Subject: Small folding camera quadcopter, complete kit

We supply toys under our own label to two retail chains. They review the range every year and drop whatever comes back too often. For next season we need a mini foldable camera quadcopter, ready to fly from the box, with hand transmitter, USB charging lead, removable blade guards, spare propellers and any tool a parent needs. Plan on 300,000 kits a year.

In flight, without guards, the craft stays within 110 x 95 mm over the turning blades. Folded, with its propellers on, it goes into a jacket pocket: 80 x 70 x 35 mm. It weighs under 30 g, guards included. We want seven minutes of hover on a charge, and it must still climb with guards on and the battery nearly flat. It recharges within an hour from a USB-A port (5 V, 500 mA).

It holds its height hands off, sends a VGA picture from ahead and below to a phone, and obeys the transmitter at 50 m outdoors. A child must be able to tell nose from tail at dusk.

The users are beginners, indoors and in dry gardens. The craft should survive a fall of 1 m onto a hard floor, whichever way it lands. Propellers are changed, and guards fitted and removed, by hand. No battery may be reachable without a tool, and the kit must pass IEC 62115. The transmitter runs on AAA cells, which the shops sell beside it, and stays within 120 x 85 x 55 mm.

We expect a normal toy-electronics maker: stamping, die casting, turning, moulding of all common plastics, blow moulding, printing, die cutting, welding, circuit assembly and an own toolroom, with suppliers for motors, batteries, cord, fasteners and optics.

The designer's answer:

**Aiming at seven minutes from a craft that fits a pocket**

The first question is whether the airframe has to fold at all. A rigid craft inside 80 x 70 mm could carry four 34 mm propellers, with 2 mm between front and rear. Their discs would be only 12 mm apart across the craft, above a body that needs about 22 mm for battery and board. Folding lets me use 37 mm. Ideal hover power goes with one over the diameter, so 34 mm would cost 9 % more at the motors. I estimate 1.5 A in hover at 37 mm, of which 1.2 A is for the motors, so the rigid craft draws about 1.6 A. Seven minutes of that is 187 mAh. At 1.5 A it is 175 mAh, or 88 % of a 200 mAh cell. That cell is 16 x 27 x 6.5 mm and 5.2 g, and I take it with the folding layout.

The mass adds up to about 25 g: motors 6.7, mouldings 9, cell 5.2, flight board 1.9, camera and video board 1.4, and about 1 for screws, wire and foam. Each rotor lifts 6.3 g in hover. I choose a 6 x 15 mm coreless brushed motor with the propeller pressed straight on its 0.8 mm shaft. It runs free at 50,000 rpm and stalls at 1.6 mN·m. The propeller should ask 0.38 mN·m at full throttle, so the speed settles at 50,000 x (1 - 0.38/1.6) = 38,000 rpm, for an estimated 10 g of lift. The motor is rated at 0.5 mN·m, and its own two bushes carry the rotor. A gear reduction with larger, slower propellers loses on room: front and rear rotors stand 46 mm apart, and folded blades must lie side by side.

**Where the rotors go when folded**

Each arm turns on an upright pivot at x ±15.7, y ±17.5, with the rotor 14.4 mm out. Open, it stands 22.5° from square, which puts the rotors at x ±29, y ±23. It folds 88° toward the waist. Folding all four backward would hang two pods past the tail; folding to the waist keeps them beside a 60 mm body. Front and rear pods then stand 1.5 mm apart, and their snap loops only 0.2 mm. The user turns the blades slantwise, so that neighbours lie parallel on lines 6.2 mm apart. The widest blade covers 6.1 mm in plan, so neighbours just clear each other.

Upright pivots also mean that thrust and landing loads don't try to fold the arm. Each eye sits between an upper and a lower lug, 3.9 mm apart for a 3.8 mm arm. The pivot screw pulls the upper lug down on a 3 mm boss, so a tight screw cannot lock the joint. A nylon tongue in the arm's floor carries a pip that drops into a dimple 2° beyond each stop. It presses the arm on the stop and up against the upper jaw. I expect about 10 N·mm to fold it, to be tested.

The motor pod runs down to the floor and is the leg, so there is no separate landing gear. Each arm is two PA6 mouldings, split at z = 18.1, that shut in motor and leads. Keys and a snap loop join them without a screw. The leads climb a duct beside the motor, run through the arm and pass round the boss. Folding draws 2.8 mm from a slack loop over the board.

**A frame that doesn't depend on the glossy cover**

Two shells would be the simplest body, with the upper lugs in the canopy. Then every opening of the canopy would free the arms, and the show surface would take the landing loads. I put the upper lugs on a separate deck. It ties all four joints together and carries the video board. The canopy is left as a cover, held by four screws from below, so its outside stays plain.

All three are ABS with 0.9 mm walls in the main shells, drawn along z. At 300,000 a year moulding is the clear choice, and with four arms a kit the arm tools each make 1.2 million pieces. So the shapes keep to straight draws: the boss, wells and jaws all open upward or downward, and the slanted lens hole is a shut-off between the mould halves. The propellers are PA6 for toughness, and the guards PP, which lets their collars spring over the pods. The lead duct keys each collar against turning.

The cell lies in the belly on foam tape, with 14 slots beside the tape for air. The flight board rests above it and is located by the rims of the four screw wells. It carries controller, inertial sensor, barometer, radio and one transistor per motor. The slide switch is rated at 0.3 A, so it carries only the 0.27 A of the electronics. The motors are fed straight from the cell, and pull-downs on the transistor gates stop them when the switch is off. Two blue LEDs shine through the nose and a red one through the tail. The camera looks 27.5° below level.

**In the hands**

The transmitter has two bought spring-centred gimbals 58 mm apart, eight face keys, two shoulder keys and a slide switch, all on one board screwed to the front shell. The back shell holds three AAA cells under a door with two screws. A lost screw can be swallowed, or leave the cells within a child's reach, so a nylon washer on each thread keeps it on the door. The thread is out of its boss after 3.8 mm, and the washer can rise 4.3 mm in its pocket before it meets the door. Keys and slider are trapped by the face and need no fasteners. The control link's aerials are short wires inside the plastic of both units; a quarter wave at 2.4 GHz is 31 mm.

The charging lead has a 0.3 A charge controller in a small case at the USB plug. The case is welded ultrasonically, since nobody needs to open it.

**Building and repairing it**

Motors go into the lower arms, camera and cell into the belly, and the arms onto their bosses. The upper arms snap on. Then come the flight board, its soldered motor leads with a bead of silicone on each pair, the deck and the four pivot screws. The video board is taped on the deck, and the cell is plugged in last, so all soldering is done on a dead board. Canopy and propellers follow. The transmitter is built face down, with the face keys lying in the shell as the board comes down on them. The door screws' washers go into their pockets before the door, and the screws form their thread in them when first driven. A parent can change a propeller by hand, and with the PH00 screwdriver in the kit take the canopy off and unplug the cell. Changing a motor or the cell is a bench job, because the motor leads are soldered and the cell lies under the board that they hold.

**Against the brief**

- Open size: met, 95 x 83 mm over the discs against 110 x 95.
- Folded size: met, 71 x 60 x 30 mm against 80 x 70 x 35, but only with the blades set slantwise. With blades pointing straight out on both sides it would be just over 80 mm wide.
- Mass: about 25 g by the sum, and 27 g with guards, against 30 g. The additions called for below, and any larger cell, must share the last 3 g, so it isn't shown until they are drawn and weighed.
- Seven minutes: not shown yet without guards. The estimate takes 175 of 200 mAh before those additions add weight, so draw and usable capacity must be measured with them on, and the cell enlarged if it falls short. With guards the draw is about 1.7 A and 88 % of the cell lasts six minutes: missed. I'd ask the buyer whether seven must hold with guards too, as that takes a heavier cell of at least 1,700 x 7 / 60 / 0.88 = 225 mAh, a deeper belly to hold it and a charging current raised to match.
- Climb on a low battery with guards: I expect 35 g of lift at 3.4 V against 27 g. To be tested.
- Recharge in an hour: 200 mAh at 0.3 A is 40 minutes plus the tapering end. To be tested. The cell has no temperature sensor, so the leaflet must tell users to let it cool first. That won't stop a child from charging it hot, so safe charging is missed: no craft should ship until its flight board has a thermistor against the cell, and a switch that keeps the tail socket cut off until the cell has cooled. It has to work while the craft's power switch is off, and without draining a stored cell; that circuit is still to be worked out.
- Fall of 1 m: missed for a flat landing on hard floor. At the lug's tip the joined arm has a section modulus of 5.5 mm³, so 25 N on a foot gives 25 x 9.8 / 5.5 = 45 MPa, about where moist PA6 yields. The arm bends some 0.6 mm by then and stores about 7 mJ, while each foot's share of the fall is 62 mJ. To keep the arm slim and light, each production pod needs a soft foot that takes the other 55 mJ at under 25 N, so a springy one must give at least 2 x 55 / 25 = 4.4 mm. The folded height of 35 mm leaves only 5 mm, so the foot must also take the place of the pod's 2.8 mm peg; whether a light one can squash that far is to be tested, with guards on. Other attitudes are open too. A foot that lands first can meet up to 4 x 62 = 248 mJ, and upside down the propeller hubs, 2.5 mm above the canopy, pass the blow to the motor shafts. Feet, arms and a guard for the hubs have to be worked out for this within the same 35 mm, then tested.
- Propellers and guards by hand: both are push fits, with four spare propellers in the kit, but the forces aren't shown and are to be tested. The guards must come off before folding.
- Batteries behind a tool: met, by two screws on the transmitter's door and four on the canopy. The canopy's screws come loose once undone, so they must be made captive like the door's.
- VGA picture, height hold and 50 m range: provided for, to be tested.
- IEC 62115: not shown. It is to be tested once the missing protection is in, and with it the hold of the washers that keep the battery door's screws on the door. A blocked rotor draws 2.3 A, some 8.5 W in one motor, so the controller must cut it off in time; that is still to be worked out.
- Nose and tail at dusk: blue and red lights, to be tested.
- Transmitter: met, three AAA cells and 107 x 73 x 46 mm over keys and sticks against 120 x 85 x 55.
- Few returns: not shown. Brushes wear and a motor is no home repair, so motor life must be tested before release.

The model still lacks the soft feet, the hubs' guard, captive canopy screws, a cut-off for blocked rotors and the thermistor with its charging cut-off.

design.py (build123d, millimetres) builds the pieces and their assembly, and ends with product, the parts list, where each made piece names the folder of its shop programs. Part 1 of 3:

FILE: design.py
"""S9 mini folding camera quadcopter, with its transmitter, charging lead, guards and spares."""
import math
from functools import cache

from build123d import *


# ---- Craft: axes. The nose points to -y; heights are above the floor.
PIVOT_X, PIVOT_Y = 15.7, 17.5
ARM = 14.4  # pivot to rotor
ARM_OPEN = 22.5  # degrees from square, toward nose or tail
FOLD = 88  # degrees toward the waist
SEAM = 18.1  # canopy on body, and arm half on arm half
CORNERS = {"front left": (-1, -1), "front right": (1, -1), "rear left": (-1, 1), "rear right": (1, 1)}
BLADE_ANGLE = {"front left": 131, "front right": 56, "rear left": 38, "rear right": 141}
DRAFT = 1
PLAY = 0.1  # on each side of a moulded fit

# ---- Craft: shells
WALL = 0.9  # ABS fills no thinner
# y, half width at the seam, x and z of the shoulder crease, z of the crown, half width and z of the belly
HULL = [(-32, 8.3, 6.8, 19.8, 20.1, 7.9, 8.6), (-24, 9.8, 8.0, 23.5, 24.0, 8.8, 8.0), (-12, 10.7, 8.8, 26.1, 26.7, 9.5, 7.5),
        (0, 10.9, 9.1, 27.0, 27.5, 9.7, 7.4), (12, 10.8, 9.0, 26.2, 26.7, 9.5, 7.7), (22, 10.1, 8.4, 23.7, 24.2, 8.9, 8.8),
        (32, 8.6, 7.0, 19.4, 19.9, 7.8, 10.7)]
CREASE_R, BELLY_R = 1.2, 1.3
LENS_Y, LENS_Z, NOSE_TILT = -26.4, 14.2, 27.5  # middle of the nose panel, which looks down
NOSE_WALL, DISH_D, DISH_DEEP, LENS_D = 1.4, 10, 0.6, 4.8
TAIL_Y, TAIL_R, TAIL_LEAN = 30, 17, 12
EYE_X, EYE_Y, EYE_L, EYE_W, EYE_SILL = 7, -23.6, 2.9, 2.3, 21.7
SILL_L, SILL_OUT, SILL_H = 20, 0.35, 0.9  # ledge along the canopy's rim, between the lugs
LUG_ANGLE, LUG_W, LUG_TIP, LUG_ROOT = 32, 7.8, 4.6, 13
LUG_TOP, LUG_BOTTOM = 23.1, 15.2
LUG_INNER_X = 7.8  # where the upper lugs meet the deck
BOSS_D, BOSS_NEST, RIB_T = 3, 0.6, 0.6  # each pivot boss stands this far in a socket of the deck
DECK_Z, DECK_T, DECK_HALF, DECK_RAIL = 21.2, 1, 15, 1.2
WELLS = [(s * 6.2, y) for y in (-18.8, 20.8) for s in (-1, 1)]  # canopy screws, driven from below
WELL_D = 2.7
WELL_OUT = WELL_D + 2 * WALL  # a rim on each well takes the canopy's boss inside and locates the flight board outside
POSTS = [(0, -15), (0, 16.8)]  # under the flight board
PAD_Z = 8.5  # flat under the cell
VENT, VENT_X, VENT_PITCH, VENTS = (2.2, 1.4), 6.9, 3, 7  # a row on each side of the belly airs the cell
TAIL_WINDOW = (3, 1.9)  # behind the tail LED
# 1.4 mm thread-forming screws with a cross recess
SCREW_D, SCREW_PILOT, SCREW_CLEAR, SCREW_HEAD, SCREW_HEAD_H, SCREW_PITCH = 1.4, 1.1, 1.6, 2.3, 0.7, 0.45
PIVOT_SCREW_L, BODY_SCREW_L, PIVOT_HEAD_Z = 5, 4, 21.9

# ---- Craft: arms and pods
ARM_W, ARM_LOW, ARM_HIGH, ARM_SKIN, CHANNEL_W = 4.2, 16.5, 20.3, 0.9, 2
JAW_LOW = ARM_LOW - PLAY  # the detent holds the arm up against the upper jaw, the way thrust and landing push it
# The eye is a drum that shuts the leads in round the boss, and is open only toward the hollow of the lug
EYE_R, DRUM_WALL, DRUM_END, DRUM_GAP = 2.8, 0.6, 2.2, 100
KEY_AT, ARM_KEY = 10.2, (1.2, 0.6, 1.1)  # with the drum's ends, two keys make the halves bend as one beam
# Detent: a tongue in the arm's floor, wide at its root, with a pip that runs on the lower jaw
TONGUE_TIP, TONGUE_ROOT, TONGUE_W, SLIT = 2.6, 9.5, (1.3, 2), 0.4
PIP_AT, PIP_R, PIP_SLOPE = 3.2, 0.6, 53
PIP_PRELOAD, PIP_RIDE = 0.25, 0.25  # the tongue's bend at either stop (0.7 N), and what it bends further between them (10 N mm to fold)
DIMPLE_PAST = 2  # degrees beyond each stop: the pip rests on the flank, and presses the arm on the stop
POD_D = 7.3
POD_LOW, POD_TOP, POD_MOUTH, POD_WINDOW = 7.3, 23.8, 2.7, (5.6, 1.5)
STEP_D, STEP_Z, HEEL_D, HEEL_Z, PEG_D = 5.9, 6.2, 5.2, 2.8, 2.2
DUCT_W, DUCT_OUT, DUCT_TOP, DUCT_WALL, DUCT_BEND, DUCT_BLEND = 3, 4.7, 22.8, 0.65, (2, 8.4), 0.7
LOOP_ANGLE, LOOP_T, LOOP_TOP, LOOP_LOW, BARB_Z, BARB_W, BARB_H = 58, 0.6, 21.3, 13.3, 14.7, 1.3, 0.4
CATCH_Z = BARB_Z - 0.15  # the loop still shuts when both halves are at their limits
RIB_R, RIB_BITE = 0.3, 0.045  # crush ribs in the seats of the motors and the sticks
# coreless motor 6 x 15
MOTOR_D, MOTOR_L, SHAFT_D, SHAFT_OUT, MOTOR_Z = 6, 15, 0.8, 4.5, 23.1
LEAD_D, CELL_LEAD_D = 0.5, 0.8

# ---- Propeller: heights above the hub's end
PROP_Z, PROP_HUB_D, PROP_HUB_H, BLADE_Z = 24.3, 3, 5.7, 3.3
# The bore guides the 0.8 shaft at its mouth, grips it only at the far end, so that fingers can pull it off, and seats on its tip
PROP_BORE, PROP_GRIP, PROP_MOUTH, PROP_BORE_DEEP = SHAFT_D - 0.04, 1.1, SHAFT_D + 0.02, 3.3
# radius, chord, pitch angle, thickness
BLADE = [(0.8, 1.7, 34, 0.9), (2.4, 2.3, 32, 0.75), (5, 4.4, 26, 0.65), (8, 5.8, 21, 0.6), (11, 6.3, 18, 0.6),
         (14, 5.8, 16, 0.55), (16.4, 4.4, 14, 0.5), (17.9, 2.6, 13, 0.45), (18.5, 0.9, 12, 0.4)]

# ---- Craft: electrics
BOARD_T, BOARD_HALF, BOARD_NOSE, BOARD_TAIL = 0.8, 9.2, -25.4, 28
WING_HALF, CAMERA_NOTCH_Y = 8, -22.6  # two wings pass the camera and carry the LEDs under the eyes
EYE_LED, TAIL_LED_Y = (EYE_X - 0.7, EYE_Y), BOARD_TAIL - 1.1
BOARD_TOP = SEAM + BOARD_T
MOTOR_PAD_X, MOTOR_PAD_Y = 7.7, (10.9, 12.6)
CELL_SOCKET_AT, CELL_SOCKET, CELL_PLUG, CELL_PITCH = (0.5, 23.3), (4.5, 4.2, 1.4), (3.6, 3.2, 1.2), 1.2  # Pico-EZmate, two poles
PLUG_GRIP = 0.04  # the friction lock of either battery plug
WIFI_PAD_X, WIFI_PAD_Y = (-2.3, -0.8, 0.7), 19.6
AERIAL_PAD = (-7.8, -7.9)
BAROMETER_AT = (5.2, 5.6)
SWITCH_Y, SWITCH_TRAVEL = 6.8, 1.5  # the lever shows on the right flank
SWITCH_BODY, SWITCH_LEVER = (2.7, 6.7, 1.4), (2.2, 1.3, 0.9)
# Its land pattern is that of the PCM12 and MSK-12C02, on the board's underside: the on pin, the common pin and the off pin
SWITCH_PINS = [(-1.75, y) for y in (2.25, -0.75, -2.25)]
SWITCH_TAB, SWITCH_TAB_X = (0.5, 0.5, 0.15), 1.1  # a tab at each corner of its shell; the inner two are soldered down
SWITCH_PEGS, SWITCH_PEG, SWITCH_PEG_HOLE = [(0, -1.5), (0, 1.5)], (0.75, 0.5), 0.9
SOCKET, SOCKET_Y, PLUG = (6.6, 7, 4.2), 25.6, (5.4, 9, 3)  # two keyed poles at 2.0 pitch
CELL, CELL_Y = (16, 27, 6.5), 0.8
TAPE, BEAD = (10, 16, 1), (1.6, 3.6, 1.1)
WIFI, CAMERA = (13, 20, 0.8), (6.5, 6.5, 3.5)
FOAM, INSULATOR, PAD_CORNER = (5, 5, 2), (15, 24, 0.25), 1

# ---- Twin guard: z = 0 under the collars, which stand on the y axis
COLLAR_H, COLLAR_WALL, COLLAR_GRIP, GUARD_H = 4, 0.95, 0.24, 18
FLARE_W, FLARE_REACH = 5, 7.5  # each strut widens into its collar
RING_W, RING_T, STRUT_W, STRUT_T = 2.1, 1.5, 1.7, 1.4
RING_END, RING_CROWN, RING_IN = (-11, 54), (-26.5, 41.5), (-24.6, 16)
STRUTS = [(115, 33), (190, 26.5)]  # direction from the collar, and reach
STRUT_KNEE = (19, 6.3)

# ---- Transmitter: x across, y up the face, z out of it; the origin lies on the seam between the sticks
TX_AT, TX_LEAN = (114.8, 3.6), 60
# the rim at the seam and the flat of the face, point for point, down the right side
TX_OUTLINE = [(0, 28.4, 0, 23.2), (13.5, 27.9, 13, 22.7), (27, 28.2, 26, 22.3), (36, 25, 32.8, 20), (41.9, 18.3, 36.8, 15), (46.6, 6, 40, 3.5),
              (51, -11.5, 42, -13), (53.3, -26, 43.3, -22), (51, -37, 43, -27), (44, -42.3, 40.5, -29.3), (35.5, -39.6, 36, -28.5),
              (27, -33.5, 29, -26.2), (17, -31, 17, -24.9), (0, -30.7, 0, -24.7)]
TX_FRONT, TX_WALL = 12, 1.4
TX_BACK = 20
LIP_OUT, LIP_IN, LIP_H, TX_NEST = 1.15, 1.9, 1, 1.2  # the back's lip inside the front's rim, and its cups round the front's bosses
STICK_X, STICK_Z, STICK_TILT, STICK_LEVER, DOME_R, SKIRT_ANGLE = 29.2, 4.6, 20, 11.5, 13, 8
MOUND = [(17, 1), (16.9, 6), (16.2, 11.5), (14.3, 14.5), (10.5, 16.2), (0, 16.8)]
STICK_WINDOW, STICK_WINDOW_R = 18.2, 5.8
CAP_D, CAP_TOP, CAP_RIM, CAP_RIBS = 14.2, 20.8, 3, 20  # above the stick's pivot
NECK_D, LEVER_D, LEVER_FLAT = 5.2, 3, 1.1
KEY_RING, KEY_FIRST, KEY_STEP, KEY_D, KEY_TOP = 21.8, 168, 24.7, 5.5, 13.6  # four keys round each stick
TACT_H, TACT_D, TACT_TRAVEL = 9.5, 3.5, 0.25
TACT_PADS = [(x, y) for x in (-3.7, 3.7) for y in (-2.25, 2.25)]
SHOULDER_AT, SHOULDER_LEAN, SHOULDER_L, SHOULDER_W, SHOULDER_Z = (27.3, 28), 11, 17, 5.4, 2.1
SIDE_TACT_FRONT, SIDE_TACT_OUT = -5.6, 4.4
WINDOW_L, WINDOW_Y, WINDOW_DEEP = 20, 28.2, 3.1
BADGE_Y, BADGE_D, LED_Y = 15.5, 12, -7.1
SLIDER_Y, SLIDER_L, SLIDER_W, SLIDER_TRAVEL, PLATE_H = -20.1, 15.4, 6, 2, 0.7
# The slider's hooks pass two notches at the far end of its recess, which the switch never lets it reach again
SLIDER_STEM, SLIDE_LEVER, SLIDER_ENTRY = (4.4, 4), (2, 1.5), 1.9
HOOK_W, HOOK_SPAN, HOOK_Z = 1, 5.5, -TX_WALL
GRIP_LINE = [(56, -10.4), (47, -12), (42, -16.5), (38, -25), (34, -32), (28, -38)]
GRIP_RIBS, GRIP_PITCH = 13, 1.6
# the inside and the back
TX_BOARD_Z, TX_BOARD_T = -1.9, 1.6
KEY_FLANGE, KEY_FLANGE_Z = 0.6, TX_FRONT - TX_WALL - 0.4 - TX_BOARD_Z  # keeps a key behind the face
TX_BOARD = [(30.4, 24), (30.4, 13), (40.5, 8), (40.5, -13), (26, -27.5)]
TX_BOARD_SCREWS = [(s * x, y) for x, y in ((15.5, 14.5), (27.5, -18.5)) for s in (-1, 1)]
TX_SHELL_SCREWS = [(s * x, y) for x, y in ((34.5, 17.5), (42, -23)) for s in (-1, 1)]
TX_SCREW_D, TX_PILOT, TX_CLEAR, TX_HEAD, TX_HEAD_H, TX_PITCH, TX_SCREW_L, TX_BOSS_D = 2, 1.6, 2.2, 3.6, 1.3, 0.7, 6, 4.2
BAY_Y, BAY_L, BAY_W, BAY_FLOOR, AAA_PITCH, AAA_D, AAA_L = -2, 49.7, 33, -7.6, 10.8, 10.3, 44.3  # three AAA cells
DOOR_L, DOOR_W, DOOR_SCREW_X = 65, 37.4, 29.2
# A washer on each door screw's thread keeps it on the door; the screw leaves its boss before the washer has risen through its pocket
DOOR_SCREW_L, DOOR_WASHER, WASHER_POCKET, WASHER_BOSS_D = 10, (4, 0.5), (4.4, 4.8), 6.2  # washer and pocket: across, and thick or deep
SPRING_L, STUD_L, PLATE_T = 3.6, 1.2, 0.3
PLATE_GAP, SLOT_W, SLOT_H = 1.3, 1.2, 8.5  # each contact plate slides down between two T-shaped ribs
LANCE_Y, LANCE_W, LANCE_ROOT, LANCE_END, LANCE_OUT = 3.7, 1, 4.2, -2.3, 0.45  # its two lances spring out behind ledges in the end wall
PIN_HOLE = 0.9
TX_SOCKET_AT, TX_SOCKET, TX_PLUG, TX_PLUG_SEAT, TX_PINS = (-13, -23.6), (5.9, 4.5, 6), (4.9, 3.3, 6.8), 1.2, [(-1, 0), (1, 0)]  # JST PH, two poles
TX_AERIAL_PAD, SOUNDER_AT = (-12.4, 19), (14.5, -22.3)
STICK_POTS = [[(8.7, y) for y in (-2.5, 0, 2.5)], [(x, -8.7) for x in (-2.5, 0, 2.5)]]
STICK_LEGS = [(x, y) for x in (-6.2, 6.2) for y in (-5, 5)]
LEG_W, LEG_HOLE = 1.2, 1.5  # the frame legs of the gimbals (as RKJXV) and of the slide switch (as OS102011)
# Hole pattern of the 6 x 6 right-angle tactile switch (as SKHH and PTS645), from the face of its body
SIDE_TACT_PINS, SIDE_TACT_PIN_HOLE = [(side * 2.25, SIDE_TACT_FRONT - 2.55) for side in (-1, 1)], 1
SIDE_TACT_LEGS, SIDE_TACT_LEG_HOLE = [(side * 3.5, SIDE_TACT_PINS[0][1] - 2.5) for side in (-1, 1)], 1.3
SLIDE_PINS, SLIDE_LEGS, LED_PINS = [(-2, 0), (0, 0), (2, 0)], [(-4.1, 0), (4.1, 0)], [(0, -1.27), (0, 1.27)]

# ---- Charging lead: the plug points to -y
CHARGER_AT, CASE, CASE_WALL = (-12.6, -96.4), (16, 31, 7.6), 1
USB_W, USB_H, USB_L, USB_FREE, USB_TAILS = 12, 4.5, 18.8, 13.5, (-3.5, -1, 1, 3.5)  # USB-A plug
CASE_PEGS, CASE_PEG_D, CASE_BOSS = [(x, y) for x in (-6, 6) for y in (-4, 9.5)], 1.3, 3.3
USB_LUGS, USB_LUG_HOLE, USB_RIB_Y = (5.4, 1.9), 1.3, -11  # the shell's two solder lugs, and the ribs that clamp it
DIRECTOR_W, DIRECTOR_H = 0.4, 0.3  # ridge on the top half's rim that starts the ultrasonic weld
USB_SEAM = (0.15, 0.5, 3.2)  # the shell's dovetail seam: width, swing, pitch
CHARGER_BOARD, CORD_PADS, CHARGER_LAMP = (13.6, 21.5, 1), [(-1.3, 9.3), (1.3, 9.3)], (2.2, -0.8)
RELIEF_W, CORD_D = 3.6, 1.9
CORD_PLUG_AT, CORD_PLUG_TURN = (9.6, -114.5), 15

# ---- The rest of the kit
SPARES = {"A": [(-12.3, -163), (-0.1, -161.8)], "B": [(14.2, -160.7), (28.7, -160.4)]}
GUIDE, GUIDE_AT = (98, 139, 0.6), (114, -103)
GUARDS_AT, GUARD_LEAN = [(107.3, -110.5, 0), (151.5, -112, 4)], 21.5
DRIVER_AT, DRIVER_TURN, DRIVER_D, DRIVER_L, BLADE_D, BLADE_L = (52.7, -119.7), -1.2, 8.6, 45, 2.2, 40

LOW = (Align.CENTER, Align.CENTER, Align.MIN)
HIGH = (Align.CENTER, Align.CENTER, Align.MAX)
NOSE = Plane((0, LENS_Y, LENS_Z), x_dir=(1, 0, 0), z_dir=Vector(0, -1, 0).rotate(Axis.X, NOSE_TILT))


def polar(r, degrees):
    return r * math.cos(math.radians(degrees)), r * math.sin(math.radians(degrees))


def post(d, z0, z1, draft=0.5):
    """A round boss or core pin that is d across at z0 and narrows toward z1."""
    tip = d - 2 * abs(z1 - z0) * math.tan(math.radians(draft))
    return Solid.make_cone(d / 2, tip / 2, abs(z1 - z0), Plane((0, 0, z0), z_dir=(0, 0, z1 - z0)))


def turned(outline):
    """A solid of revolution about z from (r, z) corners."""
    with BuildPart() as solid:
        with BuildSketch(Plane.XZ) as section:
            Polygon(*outline, align=None)
        revolve(section.sketch, Axis.Z)
    return solid.part


def four(shape):
    """A shape of the rear right corner, mirrored to all four."""
    pair = [shape, shape.mirror(Plane.YZ)]
    return pair + [s.mirror(Plane.XZ) for s in pair]


def arm_place(corner):
    sx, sy = CORNERS[corner]
    return Location((sx * PIVOT_X, sy * PIVOT_Y, 0), (0, 0, 90 - sx * 90 + sx * sy * ARM_OPEN))


def rotor_place(corner, z):
    return arm_place(corner) * Location((ARM, 0, z))


LUG = Location((PIVOT_X, PIVOT_Y, 0), (0, 0, LUG_ANGLE))


# ---------------------------------------------------------------- craft: shells
def beyond_tail(inset):
    """All that lies behind the tail, which is round in plan and leans in above and below the seam."""
    r, lean = TAIL_R - inset, 14 * math.tan(math.radians(TAIL_LEAN))
    with BuildPart() as ring:
        with BuildSketch(Plane.XZ.offset(TAIL_R - TAIL_Y)) as section:
            Polygon((r - lean, SEAM - 14), (40, SEAM - 14), (40, SEAM + 14), (r - lean, SEAM + 14), (r, SEAM), align=None)
        revolve(section.sketch, Axis((0, TAIL_Y - TAIL_R, 0), (0, 0, 1)), 180)
    return ring.part


@cache
def crown(inset=0.0):
    """The canopy's outer body, or the room at this depth under its skin; it runs 1 below the seam and past the nose."""
    sections = []
    for y, half, crease_x, crease_z, top, _, _ in HULL:
        sink = inset * math.hypot(1.1, y / 70)
        foot, crease = Vector(half - inset + 0.1, SEAM - 1), Vector(crease_x - 0.8 * inset, crease_z - 0.95 * sink)
        with BuildSketch(Plane.XZ.offset(-y)) as section:
            with BuildLine():
                flank = SagittaArc(foot, crease, -0.055 * (crease - foot).length)
                mirror(flank, Plane.YZ)
                ThreePointArc(crease, (0, top - sink), (-crease.X, crease.Y))
                Line(foot, (-foot.X, foot.Y))
            make_face()
            fillet(section.vertices().group_by(Axis.Y)[-1], CREASE_R - inset / 2)
        sections.append(section.sketch)
    with BuildPart() as body:
        loft(sections)
        add(beyond_tail(inset), mode=Mode.SUBTRACT)
    return body.part


@cache
def belly(inset=0.0):
    """The lower body's outer solid, or the room at this depth inside it; it runs 1 above the seam."""
    sections = []
    for y, half, _, _, _, keel_half, keel in HULL:
        with BuildSketch(Plane.XZ.offset(-y)) as section:
            top, low = half - inset + 0.1, keel_half - inset
            Polygon((-low, keel + inset), (low, keel + inset), (top, SEAM + 1), (-top, SEAM + 1), align=None)
            fillet(section.vertices().group_by(Axis.Y)[0], BELLY_R - inset)
        sections.append(section.sketch)
    with BuildPart() as body:
        loft(sections)
        add(beyond_tail(inset), mode=Mode.SUBTRACT)
        split(bisect_by=NOSE.offset(-inset * NOSE_WALL / WALL), keep=Keep.BOTTOM)
    return body.part


def lug_plan(grow=0.0):
    with BuildSketch() as plan:
        with Locations(((LUG_TIP - LUG_ROOT) / 2, 0)):
            Rectangle(LUG_TIP + LUG_ROOT + 2 * grow, LUG_W + 2 * grow)
        fillet(plan.vertices().group_by(Axis.X)[-1], 3.3 + grow)
    return plan.sketch


def swing_room():
    """What the arm sweeps between its two stops, and the way of the leads into the body."""
    opened = ARM_OPEN - LUG_ANGLE
    with BuildPart() as room:
        with BuildSketch(Plane.XY.offset(JAW_LOW)) as plan:
            Circle(EYE_R + PLAY)
            for angle in (opened, opened - FOLD):
                Rectangle(9, ARM_W, rotation=angle, align=(Align.MIN, Align.CENTER))
            Polygon((0, 0), polar(9, opened - FOLD), polar(9, opened - FOLD / 2), polar(9, opened), align=None)
            Rectangle(LUG_ROOT + 1, 2 * (EYE_R + PLAY), align=(Align.MAX, Align.CENTER))
        extrude(plan.sketch, ARM_HIGH - JAW_LOW)
    return room.part


def eye(grow, z, out=0.0):
    with BuildSketch(Plane.XY.offset(z)) as plan:
        with Locations((EYE_X, EYE_Y)):
            long, wide = EYE_L / 2 + grow, EYE_W / 2 + grow
            Polygon((0, -long), (wide + out, 0.5 - long), (wide + out, long - 0.8), (0.3, long), (-wide, -0.4), align=None)
        fillet(plan.vertices(), 0.4)
    return plan.sketch


def eye_windows():
    """The two openings over the front LEDs."""
    with BuildPart() as window:
        loft([eye(0, SEAM + 2, -0.4), eye(0.05, EYE_SILL, -0.4)])
        loft([eye(0.1, EYE_SILL, 1.2), eye(0.15, 23.2, 1.2), eye(0.9, 24.8, 1.2)], ruled=True)
    return [window.part, window.part.mirror(Plane.YZ)]


def lug_notches():
    with BuildPart() as notch:
        extrude(lug_plan(PLAY).moved(LUG * Location((0, 0, SEAM - 2))), LUG_TOP + PLAY - SEAM + 2)
        fillet(notch.edges().group_by(Axis.Z)[-1], 1)
        split(bisect_by=Plane.YZ.offset(LUG_INNER_X - PLAY))
    return four(notch.part)


def tail_window():
    with BuildPart() as window:
        with Locations((0, TAIL_Y, SEAM - 1)):
            Box(TAIL_WINDOW[0], 4, TAIL_WINDOW[1] + 1, align=LOW)
    return window.part


def make_canopy():
    with BuildPart() as fittings:  # four free screw bosses, each tied to the flank by a thin rib
        with Locations(*WELLS):
            add(post(BOSS_D, SEAM + 8, SEAM))
        chamfer(fittings.edges().group_by(Axis.Z)[0], 0.2)
        with BuildSketch(Plane.XY.offset(BOARD_TOP + 2 * PLAY)):
            with Locations(*[(x + math.copysign(3, x), y) for x, y in WELLS]):
                Rectangle(4, RIB_T)
        extrude(amount=7, taper=-0.5)
        add(crown(WALL / 2), mode=Mode.INTERSECT)
    with BuildPart() as sill:
        add(crown(-SILL_OUT))
        with Locations((0, 0, SEAM + SILL_H)):
            Box(40, SILL_L, 3, align=HIGH, mode=Mode.INTERSECT)
    with BuildPart() as canopy:
        add([crown(), sill.part])
        add(crown(WALL), mode=Mode.SUBTRACT)
        split(bisect_by=Plane.XY.offset(SEAM))
        split(bisect_by=NOSE, keep=Keep.BOTTOM)
        add(fittings.part)
        add([*lug_notches(), tail_window()], mode=Mode.SUBTRACT)
        add(eye_windows(), mode=Mode.SUBTRACT)
        for x, y in WELLS:  # the pilots core the bosses out up to the skin
            skin = min(point.Z for point, _ in crown(WALL).find_intersection_points(Axis((x, y, SEAM), (0, 0, 1))) if point.Z > SEAM)
            with Locations((x, y)):
                add(post(SCREW_PILOT, SEAM, skin - PLAY), mode=Mode.SUBTRACT)
    return canopy.part


def side_notches():
    """Openings in the lower body's rim for the switch lever and the charging socket."""
    with BuildPart() as notches:
        with Locations((BOARD_HALF + 2, SWITCH_Y, SEAM - SWITCH_BODY[2])):
            Box(4, SWITCH_LEVER[1] + SWITCH_TRAVEL + 1, 4, align=LOW)
        with Locations((0, TAIL_Y - 1, SEAM - SOCKET[2] - 2 * PLAY)):
            Box(SOCKET[0] + 4 * PLAY, 6, 7, align=LOW)
    return notches.part


def pivot_boss():
    """The arm turns on it, and its top stands in the deck."""
    with BuildPart() as boss:
        add(post(BOSS_D, JAW_LOW, ARM_HIGH + BOSS_NEST))
        chamfer(boss.edges().group_by(Axis.Z)[-1], 0.2)
    return boss.part


def pip(raised=0.0):
    """The detent's pip under the arm, with its tongue free or bent up this far."""
    high = PLAY + PIP_PRELOAD + PIP_RIDE
    with BuildPart() as cone:
        with Locations((PIP_AT, 0, ARM_LOW + raised)):
            Cone(PIP_R - high / math.tan(math.radians(PIP_SLOPE)), PIP_R, high, align=HIGH)
    return cone.part


def dimple():
    """Deeper than the pip sits, by what its flank rises between the dimple's middle and the stop."""
    return pip(PIP_PRELOAD - PIP_AT * math.radians(DIMPLE_PAST) * math.tan(math.radians(PIP_SLOPE)))


def make_lower_body():
    with BuildPart() as lug:
        extrude(lug_plan().moved(Location((0, 0, SEAM))), LUG_BOTTOM - SEAM, taper=DRAFT)
        fillet(lug.edges().group_by(Axis.Z)[0].filter_by(lambda e: e.center().X > 1 - LUG_ROOT), 0.8)
    with BuildPart() as panel:  # the nose panel stands up into the canopy
        add(crown(WALL + PLAY))
        split(bisect_by=NOSE, keep=Keep.BOTTOM)
        split(bisect_by=NOSE.offset(-NOSE_WALL))
        split(bisect_by=Plane.XY.offset(SEAM))
    with BuildPart() as fittings:
        with Locations(*WELLS):
            add(post(WELL_OUT + 0.2, SEAM - 12, SEAM))
        with BuildSketch(Plane.XY.offset(SEAM)):  # ribs from the wells to the flanks
            with Locations(*[(x + math.copysign(3.5, x), y) for x, y in WELLS]):
                Rectangle(4, RIB_T)
        extrude(amount=-12, taper=-0.5)
        with Locations(*POSTS):
            add(post(BOSS_D + 0.2, SEAM - 12, SEAM))
        with Locations((0, CELL_Y, PAD_Z)):
            Box(TAPE[0] + 1, TAPE[1] + 1, 1, align=HIGH)
        for side in (-1, 1):  # cheeks of the camera pocket
            with BuildSketch(Plane.YZ.offset(side * (CAMERA[0] / 2 + PLAY))):
                Polygon((-29, 17), (-23.6, 12), (-22.8, 12), (-22.9, 17), align=None)
            extrude(amount=side * WALL)
        add(belly(WALL / 2), mode=Mode.INTERSECT)
    with BuildPart() as body:
        add(belly())
        add(four(lug.part.moved(LUG)))
        add(belly(WALL), mode=Mode.SUBTRACT)
        split(bisect_by=Plane.XY.offset(SEAM), keep=Keep.BOTTOM)
        add(four(swing_room().moved(LUG)), mode=Mode.SUBTRACT)
        add([panel.part, fittings.part])
        add(side_notches(), mode=Mode.SUBTRACT)
        with Locations(*[(sx * PIVOT_X, sy * PIVOT_Y) for sx, sy in CORNERS.values()]):
            add(pivot_boss())
            add(post(SCREW_PILOT, ARM_HIGH + BOSS_NEST, PIVOT_HEAD_Z - PIVOT_SCREW_L - 0.8), mode=Mode.SUBTRACT)
        for angle in (ARM_OPEN + DIMPLE_PAST, ARM_OPEN - FOLD - DIMPLE_PAST):
            add(four(dimple().moved(Location((PIVOT_X, PIVOT_Y, 0), (0, 0, angle)))), mode=Mode.SUBTRACT)
        with Locations((0, CELL_Y, PAD_Z)):
            with GridLocations(2 * VENT_X, VENT_PITCH, 2, VENTS):
                Box(*VENT, 4, mode=Mode.SUBTRACT)
        with Locations(*POSTS):
            add(post(SCREW_PILOT, SEAM, SEAM - BODY_SCREW_L), mode=Mode.SUBTRACT)
        with Locations(*WELLS):
            nest, rim = BOSS_D / 2 - 0.02, WELL_OUT / 2 - 0.02
            add(turned([(nest, SEAM), (rim, SEAM), (rim, BOARD_TOP - 0.15), (rim - 0.15, BOARD_TOP), (nest + 0.15, BOARD_TOP), (nest, BOARD_TOP - 0.15)]))
            add(post(WELL_D + 0.2, SEAM - 12, SEAM - WALL), mode=Mode.SUBTRACT)
            Cylinder(SCREW_CLEAR / 2, SEAM + 1, align=LOW, mode=Mode.SUBTRACT)
        with Locations(NOSE):
            mouth = LENS_D / 2 + PLAY
            add(turned([(0, 1), (DISH_D / 2, 1), (DISH_D / 2, 0), (mouth + 0.7, -DISH_DEEP), (mouth, -DISH_DEEP),
                        (mouth, -NOSE_WALL - 0.1), (0, -NOSE_WALL - 0.1)]), mode=Mode.SUBTRACT)
    return body.part


def lug_core():
    """An upper lug is cored from below, up to the tray at its root and up to its skin further out."""
    with BuildPart() as core:
        with BuildSketch(Plane.XY.offset(ARM_HIGH)):
            with Locations((-EYE_R + 0.4, 0)):
                Rectangle(LUG_ROOT, 2 * EYE_R, align=(Align.MAX, Align.CENTER))
        extrude(amount=LUG_TOP - WALL - 0.3 - ARM_HIGH, taper=DRAFT)
        with Locations(LUG.inverse() * Location((LUG_INNER_X + WALL, PIVOT_Y, DECK_Z))):
            Box(20, 40, 3, align=(Align.MAX, Align.CENTER, Align.MIN), mode=Mode.SUBTRACT)
    return core.part


def make_deck():
    with BuildPart() as lug:
        extrude(lug_plan().moved(Location((0, 0, SEAM))), LUG_TOP - SEAM + 1, taper=DRAFT)
        with BuildSketch(Plane.XZ):
            with BuildLine():
                back = Spline((-LUG_ROOT - 1, LUG_TOP), (-5, LUG_TOP - 0.1), (0, LUG_TOP - 0.35), (3, LUG_TOP - 0.9), (LUG_TIP + 0.5, LUG_TOP - 1.7))
                Polyline(back @ 1, (LUG_TIP + 0.5, SEAM - 1), (-LUG_ROOT - 1, SEAM - 1), back @ 0)
            make_face()
        extrude(amount=LUG_W, both=True, mode=Mode.INTERSECT)
        fillet(lug.faces().sort_by(Axis.Z)[-1].edges().filter_by(lambda e: e.center().X > 1 - LUG_ROOT), 1.1)
        add(swing_room(), mode=Mode.SUBTRACT)
        nest = BOSS_D / 2 + 0.02  # socket for the pivot boss
        add(turned([(0, ARM_HIGH), (nest + 0.15, ARM_HIGH), (nest, ARM_HIGH + 0.15), (nest, ARM_HIGH + BOSS_NEST), (0, ARM_HIGH + BOSS_NEST)]), mode=Mode.SUBTRACT)
        add(post(SCREW_HEAD + 0.6, LUG_TOP + 1, PIVOT_HEAD_Z, DRAFT), mode=Mode.SUBTRACT)
        Cylinder(SCREW_CLEAR / 2, LUG_TOP, align=LOW, mode=Mode.SUBTRACT)
        add(lug_core(), mode=Mode.SUBTRACT)
    with BuildPart() as deck:
        add(lug.part.moved(LUG))
        split(bisect_by=Plane.YZ.offset(LUG_INNER_X))
        with Locations((0, 0, ARM_HIGH)):
            Box(2 * BOARD_HALF + 1, 60, 4, align=HIGH, mode=Mode.SUBTRACT)  # clear of the flight board
        mirror(about=Plane.YZ)
        mirror(about=Plane.XZ)
        with BuildSketch(Plane.XY.offset(DECK_Z)):  # tray for the WiFi board
            Rectangle(2 * LUG_INNER_X + 0.4, 2 * DECK_HALF)
            with Locations((0, -DECK_HALF), (0, DECK_HALF)):
                RectangleRounded(8, 5, 1.5, mode=Mode.SUBTRACT)
            with Locations((0, -5), (0, 5)):
                RectangleRounded(5, 8, 1.5, mode=Mode.SUBTRACT)
        extrude(amount=DECK_T)
        with BuildSketch(Plane.XY.offset(DECK_Z)):  # a rail along each edge ties the front lug to the rear one
            with GridLocations(2 * LUG_INNER_X + 0.4 - DECK_RAIL, 1, 2, 1):
                Rectangle(DECK_RAIL, 2 * DECK_HALF)
        extrude(amount=LUG_TOP - 0.2 - DECK_Z)
    return deck.part


# ---------------------------------------------------------------- craft: arms and rotors
def pod_radius(z):
    return POD_D / 2 - abs(z - SEAM) * math.tan(math.radians(0.5))


def crush_ribs(d, z_seat, z_mouth, count, first):
    """Ribs in a bore that bite into a shaft of this diameter; they run out toward the mouth."""
    way = math.copysign(1, z_mouth - z_seat)
    rib = turned([(0, z_seat), (RIB_R, z_seat), (RIB_R, z_mouth - way), (RIB_R / 2, z_mouth), (0, z_mouth)])
    return [rib.moved(Location(polar(d / 2 + RIB_R - RIB_BITE, first + k * 360 / count))) for k in range(count)]


def arm_half(skin):
    """The beam and the eye's plate of one arm half, from the seam to its outer face at z = skin."""
    way, bore = math.copysign(1, skin - SEAM), BOSS_D / 2 + PLAY
    with BuildPart() as half:
        with BuildSketch(Plane.XY.offset(SEAM)):
            with Locations((DRUM_END, 0)):
                Rectangle(ARM - DRUM_END, ARM_W, align=(Align.MIN, Align.CENTER))
        extrude(amount=skin - SEAM)
        with BuildSketch(Plane.XY.offset(skin)):
            Circle(EYE_R)
            Rectangle(DRUM_END, ARM_W, align=(Align.MIN, Align.CENTER))
        extrude(amount=-way * ARM_SKIN)
        add(turned([(0, skin), (bore + 0.2, skin), (bore, skin - way * 0.2), (bore, SEAM), (0, SEAM)]), mode=Mode.SUBTRACT)
    return half.part


def duct(end, inset=0.0):
    """The lead duct on the pod's inner side from the seam to z = end, or the room this far inside it. Its foot is round, as the leads lie."""
    with BuildPart() as body:
        with BuildSketch(Plane.XY.offset(SEAM)):
            with Locations((ARM, 0)):
                RectangleRounded(DUCT_OUT - inset, DUCT_W - 2 * inset, 0.8 - inset, align=(Align.MAX, Align.CENTER))
        extrude(amount=end - math.copysign(inset, end - SEAM) - SEAM, taper=0.5)
        if end < SEAM:
            with BuildSketch(Plane.XZ):
                with Locations((ARM - DUCT_BEND[0], DUCT_BEND[1])):
                    Rectangle(DUCT_OUT, DUCT_OUT, align=(Align.MAX, Align.MAX))
                    Circle(DUCT_OUT - DUCT_BEND[0] - inset - 0.05, mode=Mode.SUBTRACT)
            extrude(amount=DUCT_W, both=True, mode=Mode.SUBTRACT)
            with Locations((ARM - DUCT_BEND[0] + inset, 0, DUCT_BEND[1])):
                Box(DUCT_OUT, 2 * DUCT_W, DUCT_OUT, align=(Align.MIN, Align.CENTER, Align.MAX), mode=Mode.SUBTRACT)
    return body.part


def tongue_plan(grow=0.0):
    with BuildSketch() as plan:
        tip, root = (wide / 2 + grow for wide in TONGUE_W)
        Polygon((TONGUE_TIP - grow, -tip), (TONGUE_ROOT, -root), (TONGUE_ROOT, root), (TONGUE_TIP - grow, tip), align=None)
    return plan.sketch


def arm_keys():
    """Where the two keys stand on the lower half, on either side of the leads."""
    return [(KEY_AT, side * ((DUCT_W + ARM_KEY[1]) / 2 - DUCT_WALL)) for side in (-1, 1)]


def make_lower_arm():
    tail, seat, floor = MOTOR_Z - MOTOR_L, MOTOR_D / 2, ARM_LOW + ARM_SKIN
    with BuildPart() as arm:
        add([arm_half(ARM_LOW), duct(DUCT_BEND[1] + DUCT_BEND[0] - DUCT_OUT)])
        with BuildSketch(Plane.XY.offset(floor)):  # the drum's wall rises to the upper half's plate
            Circle(EYE_R)
            Rectangle(DRUM_END, ARM_W, align=(Align.MIN, Align.CENTER))
            with Locations((DRUM_END, 0)):
                Rectangle(EYE_R, ARM_W, align=(Align.MIN, Align.CENTER), mode=Mode.SUBTRACT)
            Circle(EYE_R - DRUM_WALL, mode=Mode.SUBTRACT)
            Rectangle(EYE_R, TONGUE_W[0] + 2 * SLIT, align=(Align.MIN, Align.CENTER), mode=Mode.SUBTRACT)
            Polygon((0, 0), polar(2 * EYE_R, 180 - DRUM_GAP / 2), polar(2 * EYE_R, 180 + DRUM_GAP / 2), align=None, mode=Mode.SUBTRACT)
        extrude(amount=ARM_HIGH - ARM_SKIN - floor)
        with BuildSketch(Plane.XZ):
            with Locations((ARM, 0)):
                with BuildSketch(mode=Mode.PRIVATE) as pod:
                    with BuildLine():
                        RadiusArc((0, 0), (PEG_D / 2, PEG_D / 2), -PEG_D / 2)
                        Line((PEG_D / 2, PEG_D / 2), (PEG_D / 2 + 0.05, HEEL_Z))
                        SagittaArc((PEG_D / 2 + 0.05, HEEL_Z), (HEEL_D / 2, STEP_Z - 1.4), -0.4)
                        Polyline((HEEL_D / 2, STEP_Z - 1.4), (HEEL_D / 2 + 0.05, STEP_Z - 0.3), (STEP_D / 2, STEP_Z), (STEP_D / 2 + 0.05, POD_LOW - 0.3),
                                 (pod_radius(POD_LOW), POD_LOW + 0.3), (POD_D / 2, SEAM), (0, SEAM), (0, 0))
                    make_face()
                add(pod.sketch)
        revolve(axis=Axis((ARM, 0, 0), (0, 0, 1)))
        with Locations((ARM, 0)):  # seat of the 6 mm can, with a ledge under its rim
            add(turned([(0, HEEL_Z + 0.8), (1.1, HEEL_Z + 0.9), (1.9, STEP_Z - 1.2), (2, STEP_Z), (2.4, POD_LOW), (2.5, tail), (seat + 0.02, tail),
                        (seat + 0.02, tail + 3.5), (seat + 0.08, SEAM), (0, SEAM)]), mode=Mode.SUBTRACT)
        add(duct(DUCT_BEND[1] + DUCT_BEND[0] - DUCT_OUT, DUCT_WALL), mode=Mode.SUBTRACT)
        with Locations((TONGUE_ROOT, 0, floor)):  # from the duct into the channel
            Box(ARM - TONGUE_ROOT, DUCT_W - 2 * DUCT_WALL, SEAM - floor, align=(Align.MIN, Align.CENTER, Align.MIN), mode=Mode.SUBTRACT)
        extrude(tongue_plan(SLIT).moved(Location((0, 0, ARM_LOW))), SEAM - ARM_LOW, mode=Mode.SUBTRACT)
        extrude(tongue_plan().moved(Location((0, 0, ARM_LOW))), ARM_SKIN)
        add(pip())
        with BuildSketch(Plane.XY.offset(SEAM)):
            with Locations(*arm_keys()):
                Rectangle(*ARM_KEY[:2])
        extrude(amount=ARM_KEY[2])
        chamfer(arm.edges().filter_by_position(Axis.Z, SEAM + ARM_KEY[2] - 0.01, SEAM + ARM_KEY[2] + 0.01), 0.15)
        with Locations((ARM, 0)):
            add(crush_ribs(MOTOR_D, tail, tail + 3.4, 4, 45))
        with BuildSketch(Plane.XZ):
            rim = ARM + POD_D / 2
            Polygon((rim - 0.3, BARB_Z), (rim + 0.05 + BARB_H, BARB_Z), (rim + 0.05 + BARB_H, BARB_Z + 0.4), (rim - 0.3, BARB_Z + 2), align=None)
        extrude(amount=BARB_W / 2, both=True)
    return arm.part


def loop_window():
    """The opening between the loop's legs, down to the face that catches under the barb."""
    with BuildPart() as window:
        with Locations((ARM, 0, CATCH_Z)):
            Box(POD_D, BARB_W + 2 * PLAY, POD_TOP, align=(Align.MIN, Align.CENTER, Align.MIN))
            Cylinder(POD_D / 2 + 0.03, POD_TOP, align=LOW, mode=Mode.SUBTRACT)
    return window.part


def make_upper_arm():
    rim, seat, roof = POD_D / 2, MOTOR_D / 2, ARM_HIGH - ARM_SKIN
    with BuildPart() as loop:  # snaps over the lower half's barb
        with BuildSketch(Plane.XZ.rotated((0, 0, -LOOP_ANGLE / 2))):
            Polygon((rim - 0.3, SEAM), (rim + 0.05, SEAM), (rim + 0.05, LOOP_LOW + 0.3), (rim + 0.25, LOOP_LOW), (rim + LOOP_T, LOOP_LOW),
                    (rim + LOOP_T + 0.05, SEAM), (rim + LOOP_T - 0.1, LOOP_TOP - 1), (rim - 0.3, LOOP_TOP + 0.2), align=None)
        revolve(axis=Axis.Z, revolution_arc=LOOP_ANGLE)
    with BuildPart() as arm:
        add([arm_half(ARM_HIGH), duct(DUCT_TOP)])
        with BuildSketch(Plane.XZ):  # blend from the beam up into the duct
            with Locations((ARM - DUCT_OUT - DUCT_BLEND + PLAY, ARM_HIGH + DUCT_BLEND)):
                Rectangle(DUCT_BLEND + 0.4, DUCT_BLEND, align=(Align.MIN, Align.MAX))
                Circle(DUCT_BLEND, mode=Mode.SUBTRACT)
        extrude(amount=DUCT_W / 2 - 0.3, both=True)
        with Locations((ARM, 0)):
            add(turned([(0, SEAM), (rim, SEAM), (pod_radius(POD_TOP), POD_TOP - 0.4), (pod_radius(POD_TOP) - 0.4, POD_TOP), (0, POD_TOP)]))
            add(loop.part)
        add(loop_window(), mode=Mode.SUBTRACT)
        with Locations((ARM, 0)):
            add(turned([(0, SEAM), (seat + 0.05, SEAM), (seat, MOTOR_Z + PLAY), (0, MOTOR_Z + PLAY)]), mode=Mode.SUBTRACT)
        with BuildSketch(Plane.XY.offset(MOTOR_Z)):  # the can shows through four windows between the spokes that hold it down
            with Locations((ARM, 0)):
                Circle(POD_MOUTH / 2)
                for angle in (0, 90):
                    RectangleRounded(*POD_WINDOW, 0.4, rotation=angle)
        extrude(amount=POD_TOP - MOTOR_Z, mode=Mode.SUBTRACT)
        add(duct(DUCT_TOP, DUCT_WALL), mode=Mode.SUBTRACT)
        with BuildSketch(Plane.XY.offset(SEAM)):  # the leads' channel, and the keys' pockets
            Rectangle(KEY_AT, CHANNEL_W, align=(Align.MIN, Align.CENTER))
            with Locations((KEY_AT, 0)):
                Rectangle(ARM_KEY[0] + 0.04, 2 * arm_keys()[1][1] + ARM_KEY[1] + 0.1)
        extrude(amount=roof - SEAM, mode=Mode.SUBTRACT)
    return arm.part


def blade_plane(radius, pitch):
    """A blade's section plane; its x runs along the chord, up toward the leading edge."""
    return Plane((radius, 0, BLADE_Z), x_dir=(0, *polar(1, pitch)), z_dir=(1, 0, 0))


@cache
def make_propeller_a():
    """Lifts when it turns anticlockwise, seen from above."""
    with BuildPart() as blade:
        for radius, chord, pitch, thick in BLADE:
            with BuildSketch(blade_plane(radius, pitch)):
                with BuildLine():
                    edge, camber = 0.3 * thick, 0.04 * chord
                    ThreePointArc((chord / 2, edge), (0, camber + thick / 2), (-chord / 2, edge))
                    Line((-chord / 2, edge), (-chord / 2, -edge))
                    ThreePointArc((-chord / 2, -edge), (0, camber - thick / 2 - 0.001), (chord / 2, -edge))
                    Line((chord / 2, -edge), (chord / 2, edge))
                make_face()
        loft()
    r = PROP_HUB_D / 2
    with BuildPart() as propeller:
        with BuildSketch(Plane.XZ):
            with BuildLine():
                Polyline((0, PROP_HUB_H), (0, PROP_BORE_DEEP), (PROP_BORE / 2, PROP_BORE_DEEP), (PROP_BORE / 2, PROP_BORE_DEEP - PROP_GRIP),
                         (PROP_MOUTH / 2, PROP_BORE_DEEP - PROP_GRIP - 0.2), (PROP_MOUTH / 2, 0.3), (PROP_MOUTH / 2 + 0.2, 0), (r - 0.2, 0), (r, BLADE_Z - 1), (r, PROP_HUB_H - r))
                RadiusArc((r, PROP_HUB_H - r), (0, PROP_HUB_H), -r)
            make_face()
        revolve(axis=Axis.Z)
        with PolarLocations(0, 2):
            add(blade.part)
    return propeller.part


def make_propeller_b():
    with BuildPart() as propeller:
        add(make_propeller_a().mirror(Plane.XZ))
    return propeller.part


def make_motor_can():
    with BuildPart() as can:
        Cylinder(MOTOR_D / 2, MOTOR_L, align=HIGH)
        fillet(can.edges().group_by(Axis.Z)[-1], 0.4)
        Cylinder(1.1, 0.5, align=LOW)  # nose of the front bush
        with Locations((0, 0, -MOTOR_L)):
            Cylinder(MOTOR_D / 2 - 0.5, 0.8, mode=Mode.SUBTRACT)  # the brush cap lies inside the rim
        with PolarLocations(MOTOR_D * 0.3, 3):
            Hole(0.35, 0.6)
        with Locations((0, 0, 0.5)):
            Hole(SHAFT_D / 2 + 0.03, MOTOR_L - 1.5)
    return can.part


def make_motor_shaft():
    with BuildPart() as shaft:
        with Locations((0, 0, SHAFT_OUT)):
            Cylinder(SHAFT_D / 2, SHAFT_OUT + MOTOR_L - 3, align=HIGH)
        chamfer(shaft.edges().group_by(Axis.Z)[-1], 0.1)
    return shaft.part


def make_screw(length, d=SCREW_D, head=SCREW_HEAD, high=SCREW_HEAD_H):
    with BuildPart() as screw:
        add(turned([(0, -length), (0.3 * d, -length), (d / 2, 0.4 * d - length), (d / 2, 0), (head / 2, 0), (head / 2, 0.6 * high), (0.38 * head, high), (0, high)]))
        with BuildSketch(Plane.XY.offset(high)):
            Rectangle(0.6 * head, 0.15 * head)
            Rectangle(0.15 * head, 0.6 * head)
        extrude(amount=-0.7 * high, mode=Mode.SUBTRACT)
    return screw.part


# ---------------------------------------------------------------- craft: electrics
def flight_outline():
    """The board passes between the four wells, whose rims locate it."""
    (well_x, front), (_, rear), clear = WELLS[1], WELLS[3], WELL_OUT / 2 + PLAY / 2
    notch = CAMERA[0] / 2 + 0.3
    right = [(notch, CAMERA_NOTCH_Y), (notch, BOARD_NOSE), (WING_HALF, BOARD_NOSE), (WING_HALF, front - clear), (well_x - clear, front - clear), (well_x - clear, front + clear),
             (BOARD_HALF, front + clear), (BOARD_HALF, rear - clear), (well_x - clear, rear - clear), (well_x - clear, BOARD_TAIL)]
    with BuildSketch() as plan:
        Polygon(*right, *[(-x, y) for x, y in reversed(right)], align=None)
        fillet(plan.vertices().filter_by(lambda v: abs(abs(v.X) + clear - well_x) < 0.01 and v.Y < BOARD_TAIL - 1), clear - 0.2)
        fillet(plan.vertices().filter_by(lambda v: any(math.dist((abs(v.X), v.Y), corner) < 0.01 for corner in right)), 1)
    return plan.sketch


def make_flight_board():
    with BuildPart() as board:
        extrude(flight_outline(), BOARD_T)
        with Locations(*POSTS):
            Hole(SCREW_CLEAR / 2)
        with Locations(*placed(CRAFT_SWITCH, SWITCH_PEGS)):
            Hole(SWITCH_PEG_HOLE / 2)
    return board.part


def make_pad(size):
    """A die-cut piece of foam or film."""
    with BuildPart() as pad:
        with BuildSketch():
            RectangleRounded(size[0], size[1], PAD_CORNER)
        extrude(amount=size[2])
    return pad.part


def make_foam_tape():
    return make_pad(TAPE)


def make_barometer_foam():
    return make_pad(FOAM)


def make_insulator():
    return make_pad(INSULATOR)


def make_lead_relief():
    """A bead of silicone that holds one motor's leads down at their pads."""
    with BuildPart() as bead:
        Box(*BEAD, align=LOW)
        fillet(bead.edges().filter_by(lambda e: e.center().Z > 0.1), 0.6)
    return bead.part


def make_flight_cell():
    with BuildPart() as cell:
        Box(*CELL, align=LOW)
        fillet(cell.edges().filter_by(Axis.Y), 1.2)
        with Locations((0, CELL[1] / 2, CELL[2])):
            Box(CELL[0], 5, 1.6, mode=Mode.SUBTRACT)  # the taped end, over the protection board
    return cell.part


def make_cell_plug(grip=PLUG_GRIP):
    """It is pressed into its socket from above, and its leads leave toward -x; z = 0 is the board."""
    with BuildPart() as plug:
        with Locations((-CELL_SOCKET[0] / 2, 0, 0.3)):
            Box(*CELL_PLUG, align=(Align.MIN, Align.CENTER, Align.MIN))
        with Locations((CELL_PLUG[0] - CELL_SOCKET[0] / 2, CELL_PLUG[1] / 2, 0.3)):
            Box(1.2, 1.2, 4, mode=Mode.SUBTRACT)  # key
        with Locations((-0.8, 0, 0.3)):
            Box(0.8, CELL_PLUG[1] + 0.5 + grip, CELL_PLUG[2], align=LOW)  # friction lock; it takes a pull on the leads
    return plug.part

def make_cell_socket():
    with BuildPart() as socket:
        Box(*CELL_SOCKET, align=LOW)
        add(make_cell_plug(0), mode=Mode.SUBTRACT)
    return socket.part


def make_craft_switch():
    with BuildPart() as body:
        Box(*SWITCH_BODY, align=HIGH)
        with GridLocations(2 * SWITCH_TAB_X, SWITCH_BODY[1] + SWITCH_TAB[1], 2, 2):
            Box(*SWITCH_TAB, align=HIGH)
        with Locations(*SWITCH_PEGS):
            Cylinder(SWITCH_PEG[0] / 2, SWITCH_PEG[1], align=LOW)
        with Locations((SWITCH_BODY[0] / 2, 0, -SWITCH_BODY[2] / 2)):
            Box(2, SWITCH_LEVER[1] + SWITCH_TRAVEL, SWITCH_LEVER[2] + 0.1, mode=Mode.SUBTRACT)
    return body.part


def make_craft_switch_lever():
    with BuildPart() as lever:
        with Locations((SWITCH_BODY[0] / 2 + SWITCH_LEVER[0] / 2 - 0.475, -SWITCH_TRAVEL / 2, -SWITCH_BODY[2] / 2)):
            Box(SWITCH_LEVER[0] + 0.95, *SWITCH_LEVER[1:])
    return lever.part


def make_charging_socket():
    with BuildPart() as socket:
        Box(*SOCKET, align=HIGH)
        with Locations((0, SOCKET[1] / 2, -SOCKET[2] / 2)):
            Box(PLUG[0] + 0.1, 11, PLUG[2] + 0.1, mode=Mode.SUBTRACT)
            with Locations((0, -2.75, -PLUG[2] / 2)):
                Box(1, 5.5, 1.2)  # key
            with Locations((-1, -3.5, 0), (1, -3.5, 0)):
                Box(0.5, 4.2, 0.5)
    return socket.part


def make_camera():
    """The lens looks along +z; z = 0 is the face of the nose panel."""
    with BuildPart() as camera:
        with Locations((0, 0, -NOSE_WALL)):
            Box(*CAMERA, align=HIGH)
        add(turned([(0, -NOSE_WALL), (LENS_D / 2, -NOSE_WALL), (LENS_D / 2, -0.3), (LENS_D / 2 - 0.2, -0.1), (LENS_D / 2 - 0.6, -0.1), (1.3, -0.6), (1.3, -1), (0, -1)]))
    return camera.part


def make_camera_lens():
    with BuildPart() as lens:
        with Locations((0, 0, -1)):
            Cylinder(1.3, 0.8, align=LOW)
        fillet(lens.edges().group_by(Axis.Z)[-1], 0.6)
    return lens.part


def make_wifi_board():
    with BuildPart() as module:
        Box(*WIFI, align=LOW)
        with Locations((0, 1, WIFI[2])):
            Box(10, 11, 1.2, align=LOW)  # shield
        with Locations((0, 1.5 - WIFI[1] / 2, WIFI[2])):
            Box(7, 2.4, 0.8, align=LOW)  # socket of the camera's flex
    return module.part


# ---------------------------------------------------------------- guard
ROTOR_Y = PIVOT_Y + polar(ARM, ARM_OPEN)[1]


def strut_line(reach):
    """Middle line of a guard's strut, as (r, z) from the collar's axis."""
    return [(POD_D / 2 + 0.3, COLLAR_H - 1.2), STRUT_KNEE, (reach - RING_W / 2 + 0.3, GUARD_H)]


def strut_plane(direction):
    return Plane((0, ROTOR_Y, 0), x_dir=(*polar(1, direction), 0), z_dir=(*polar(1, direction - 90), 0))


def pod_outline(grow):
    """The pod with its duct, as the guard's collar grips it."""
    with BuildSketch() as outline:
        Circle(pod_radius(LOOP_LOW - COLLAR_H / 2) + grow)
        RectangleRounded(DUCT_OUT + grow, DUCT_W + 2 * grow, 0.7 + max(grow, 0), align=(Align.MIN, Align.CENTER))
    return outline.sketch


def make_guard():
    collar = Location((0, ROTOR_Y), (0, 0, -ARM_OPEN))
    with BuildLine() as middle:
        arc = ThreePointArc(RING_END, RING_CROWN, RING_IN)
        TangentArc(RING_IN, (RING_IN[0], -RING_IN[1]), tangent=arc % 1)
        mirror(arc, Plane.XZ)
    with BuildPart() as spider:
        extrude(pod_outline(COLLAR_WALL).moved(collar), COLLAR_H, dir=(0, 0, 1))
        for direction, reach in STRUTS:
            (r0, z0), (r1, z1), (r2, _) = strut_line(reach)
            with BuildSketch(strut_plane(direction)) as side:
                half, top = STRUT_T / 2, GUARD_H + RING_T / 2 - 0.2
                Polygon((r0, z0 - half), (r1 + half / 2, z1 - half), (r2 + 1.3, GUARD_H), (r2 + 1.3, top), (r2 - half / 2, top), (r1 - half / 2, z1 + half), (r0, z0 + half), align=None)
                fillet(side.vertices().filter_by(lambda v: abs(v.X - r1) < 1), 7)
            extrude(amount=STRUT_W / 2, both=True)
            with BuildPart():
                extrude(side.sketch, FLARE_W / 2, both=True)
                with BuildSketch(Location((0, ROTOR_Y), (0, 0, direction))):
                    Polygon((r0, -FLARE_W / 2), (FLARE_REACH, -STRUT_W / 2), (FLARE_REACH, STRUT_W / 2), (r0, FLARE_W / 2), align=None)
                extrude(amount=GUARD_H, mode=Mode.INTERSECT)
        extrude(pod_outline(PLAY).moved(collar), COLLAR_H, dir=(0, 0, 1), mode=Mode.SUBTRACT)
        with Locations(collar):  # two ribs spring the collar oval on the pod
            with GridLocations(1, 2 * (pod_radius(LOOP_LOW - COLLAR_H / 2) + RIB_R) - COLLAR_GRIP, 1, 2):
                Cylinder(RIB_R, COLLAR_H, align=LOW)
    with BuildPart() as guard:
        with BuildSketch(Plane.XY.offset(GUARD_H - RING_T / 2)):
            add(Face(middle.wire().offset_2d(RING_W / 2)))
        extrude(amount=RING_T, dir=(0, 0, 1))
        add([spider.part, spider.part.mirror(Plane.XZ)])
    return guard.part


# ---------------------------------------------------------------- transmitter
SIDES = (-1, 1)
KEYS = [Location((side * (STICK_X + x), y, TX_BOARD_Z), (0, 0, side * angle)) for side in SIDES
        for angle in (KEY_FIRST + k * KEY_STEP for k in range(4)) for x, y in [polar(KEY_RING, angle)]]
SHOULDERS = [Location((side * SHOULDER_AT[0], SHOULDER_AT[1], SHOULDER_Z), (0, 0, -side * SHOULDER_LEAN)) for side in SIDES]
OUTWARD = Rotation(-90, 0, 0)  # turns a piece's +z up the face, and its +y to the back
STICKS = [Location((side * STICK_X, 0, STICK_Z)) for side in SIDES]
SLIDE = Location((0, SLIDER_Y, TX_BOARD_Z))
WINDOW = Location((0, WINDOW_Y, SHOULDER_Z)) * OUTWARD
AAA_Z = BAY_FLOOR - AAA_D / 2 - 0.05


def contour(inset, share=0.0):
    """The transmitter's outline this share of the way from its rim to its flat, and this far further in."""
    rows = TX_OUTLINE + [(-a, b, -c, d) for a, b, c, d in TX_OUTLINE[-2:0:-1]]
    rims = [Vector(row[:2]) for row in rows]
    inward = [(after - before).cross(Vector(0, 0, 1)).normalized() for before, after in zip(rims[-1:] + rims, rims[1:] + rims[:1])]
    points = [rim + (Vector(row[2:]) - rim) * share + normal * inset for row, rim, normal in zip(rows, rims, inward)]
    level = Vector(points[1].X, 0)
    return Face(Wire([Edge.make_spline(points + points[:1], tangents=[level, level], parameters=list(range(len(points) + 1)), scale=False)]))


@cache
def pillow(depth, inset=0.0):
    """A transmitter shell's outer body from the seam to its flat at z = depth, or the room this far inside it."""
    way, sections = math.copysign(1, depth), []
    for angle in (-6, 12, 28, 44, 60, 74, 84):
        across, up = polar(1, angle + 3)
        share, rise = 1 - across + 0.03 * angle / 84, math.sin(math.radians(angle)) / math.sin(math.radians(84))
        if way < 0:
            share = 0.85 * share + 0.3 * max(rise, 0) ** 1.5  # the back falls away sooner, for the fingers
        sections.append(contour(inset * (1 - 0.75 * up ** 4), share).moved(Location((0, 0, (depth - way * inset) * rise))))
    with BuildPart() as body:
        loft(sections)
    return body.part


def mounds(inset):
    with BuildPart() as mound:
        with BuildSketch(Plane.XZ):
            with BuildLine():
                points = [(r - inset * min(1, (r / 16) ** 3), z - inset * min(1, (z / 16) ** 3)) for r, z in MOUND]
                skin = Spline(*points, tangents=((0, 1), (-1, 0)))
                Polyline(skin @ 1, (0, points[0][1]), skin @ 0)
            make_face()
        revolve(axis=Axis.Z)
    return [mound.part.moved(Location((side * STICK_X, 0, 0), (0, 0, 90 + side * 90))) for side in SIDES]


def key_openings():
    """Notches in both rims for the shoulder keys and the red window between them."""
    with BuildPart() as openings:
        for place, length, deep in [(p * OUTWARD, SHOULDER_L, 5) for p in SHOULDERS] + [(WINDOW, WINDOW_L, WINDOW_DEEP)]:
            with BuildSketch(Plane(place).offset(-deep)):
                RectangleRounded(length + 0.4, SHOULDER_W + 0.4, 1)
            extrude(amount=9)
            with Locations(place * Location((0, 1.5, -deep))):
                Box(length + 0.4, 2, 9, align=LOW)
    return openings.part


def face_openings():
    with BuildPart() as openings:
        with BuildSketch(Plane.XY.offset(TX_FRONT - 4)):
            with Locations(*[(side * STICK_X, 0) for side in SIDES]):
                RectangleRounded(STICK_WINDOW, STICK_WINDOW, STICK_WINDOW_R)
            with Locations(*[(key.position.X, key.position.Y) for key in KEYS]):
                Circle(KEY_D / 2 + 0.2)
            with Locations((0, LED_Y)):
                Circle(1.6)
            with Locations((0, SLIDER_Y)):
                RectangleRounded(SLIDER_STEM[0] + 2 * SLIDER_ENTRY + 0.2, SLIDER_STEM[1] + 0.3, 0.5)
            with Locations((-SLIDER_ENTRY, SLIDER_Y)):
                Rectangle(HOOK_W + 0.3, HOOK_SPAN + 0.3)
        extrude(amount=10)
        with BuildSketch(Plane.XY.offset(MOUND[-2][1] - TX_WALL)):
            with Locations(*[(side * STICK_X, 0) for side in SIDES]):
                RectangleRounded(STICK_WINDOW + 0.05, STICK_WINDOW + 0.05, STICK_WINDOW_R)
        extrude(amount=-5, taper=-DRAFT)
    return openings.part
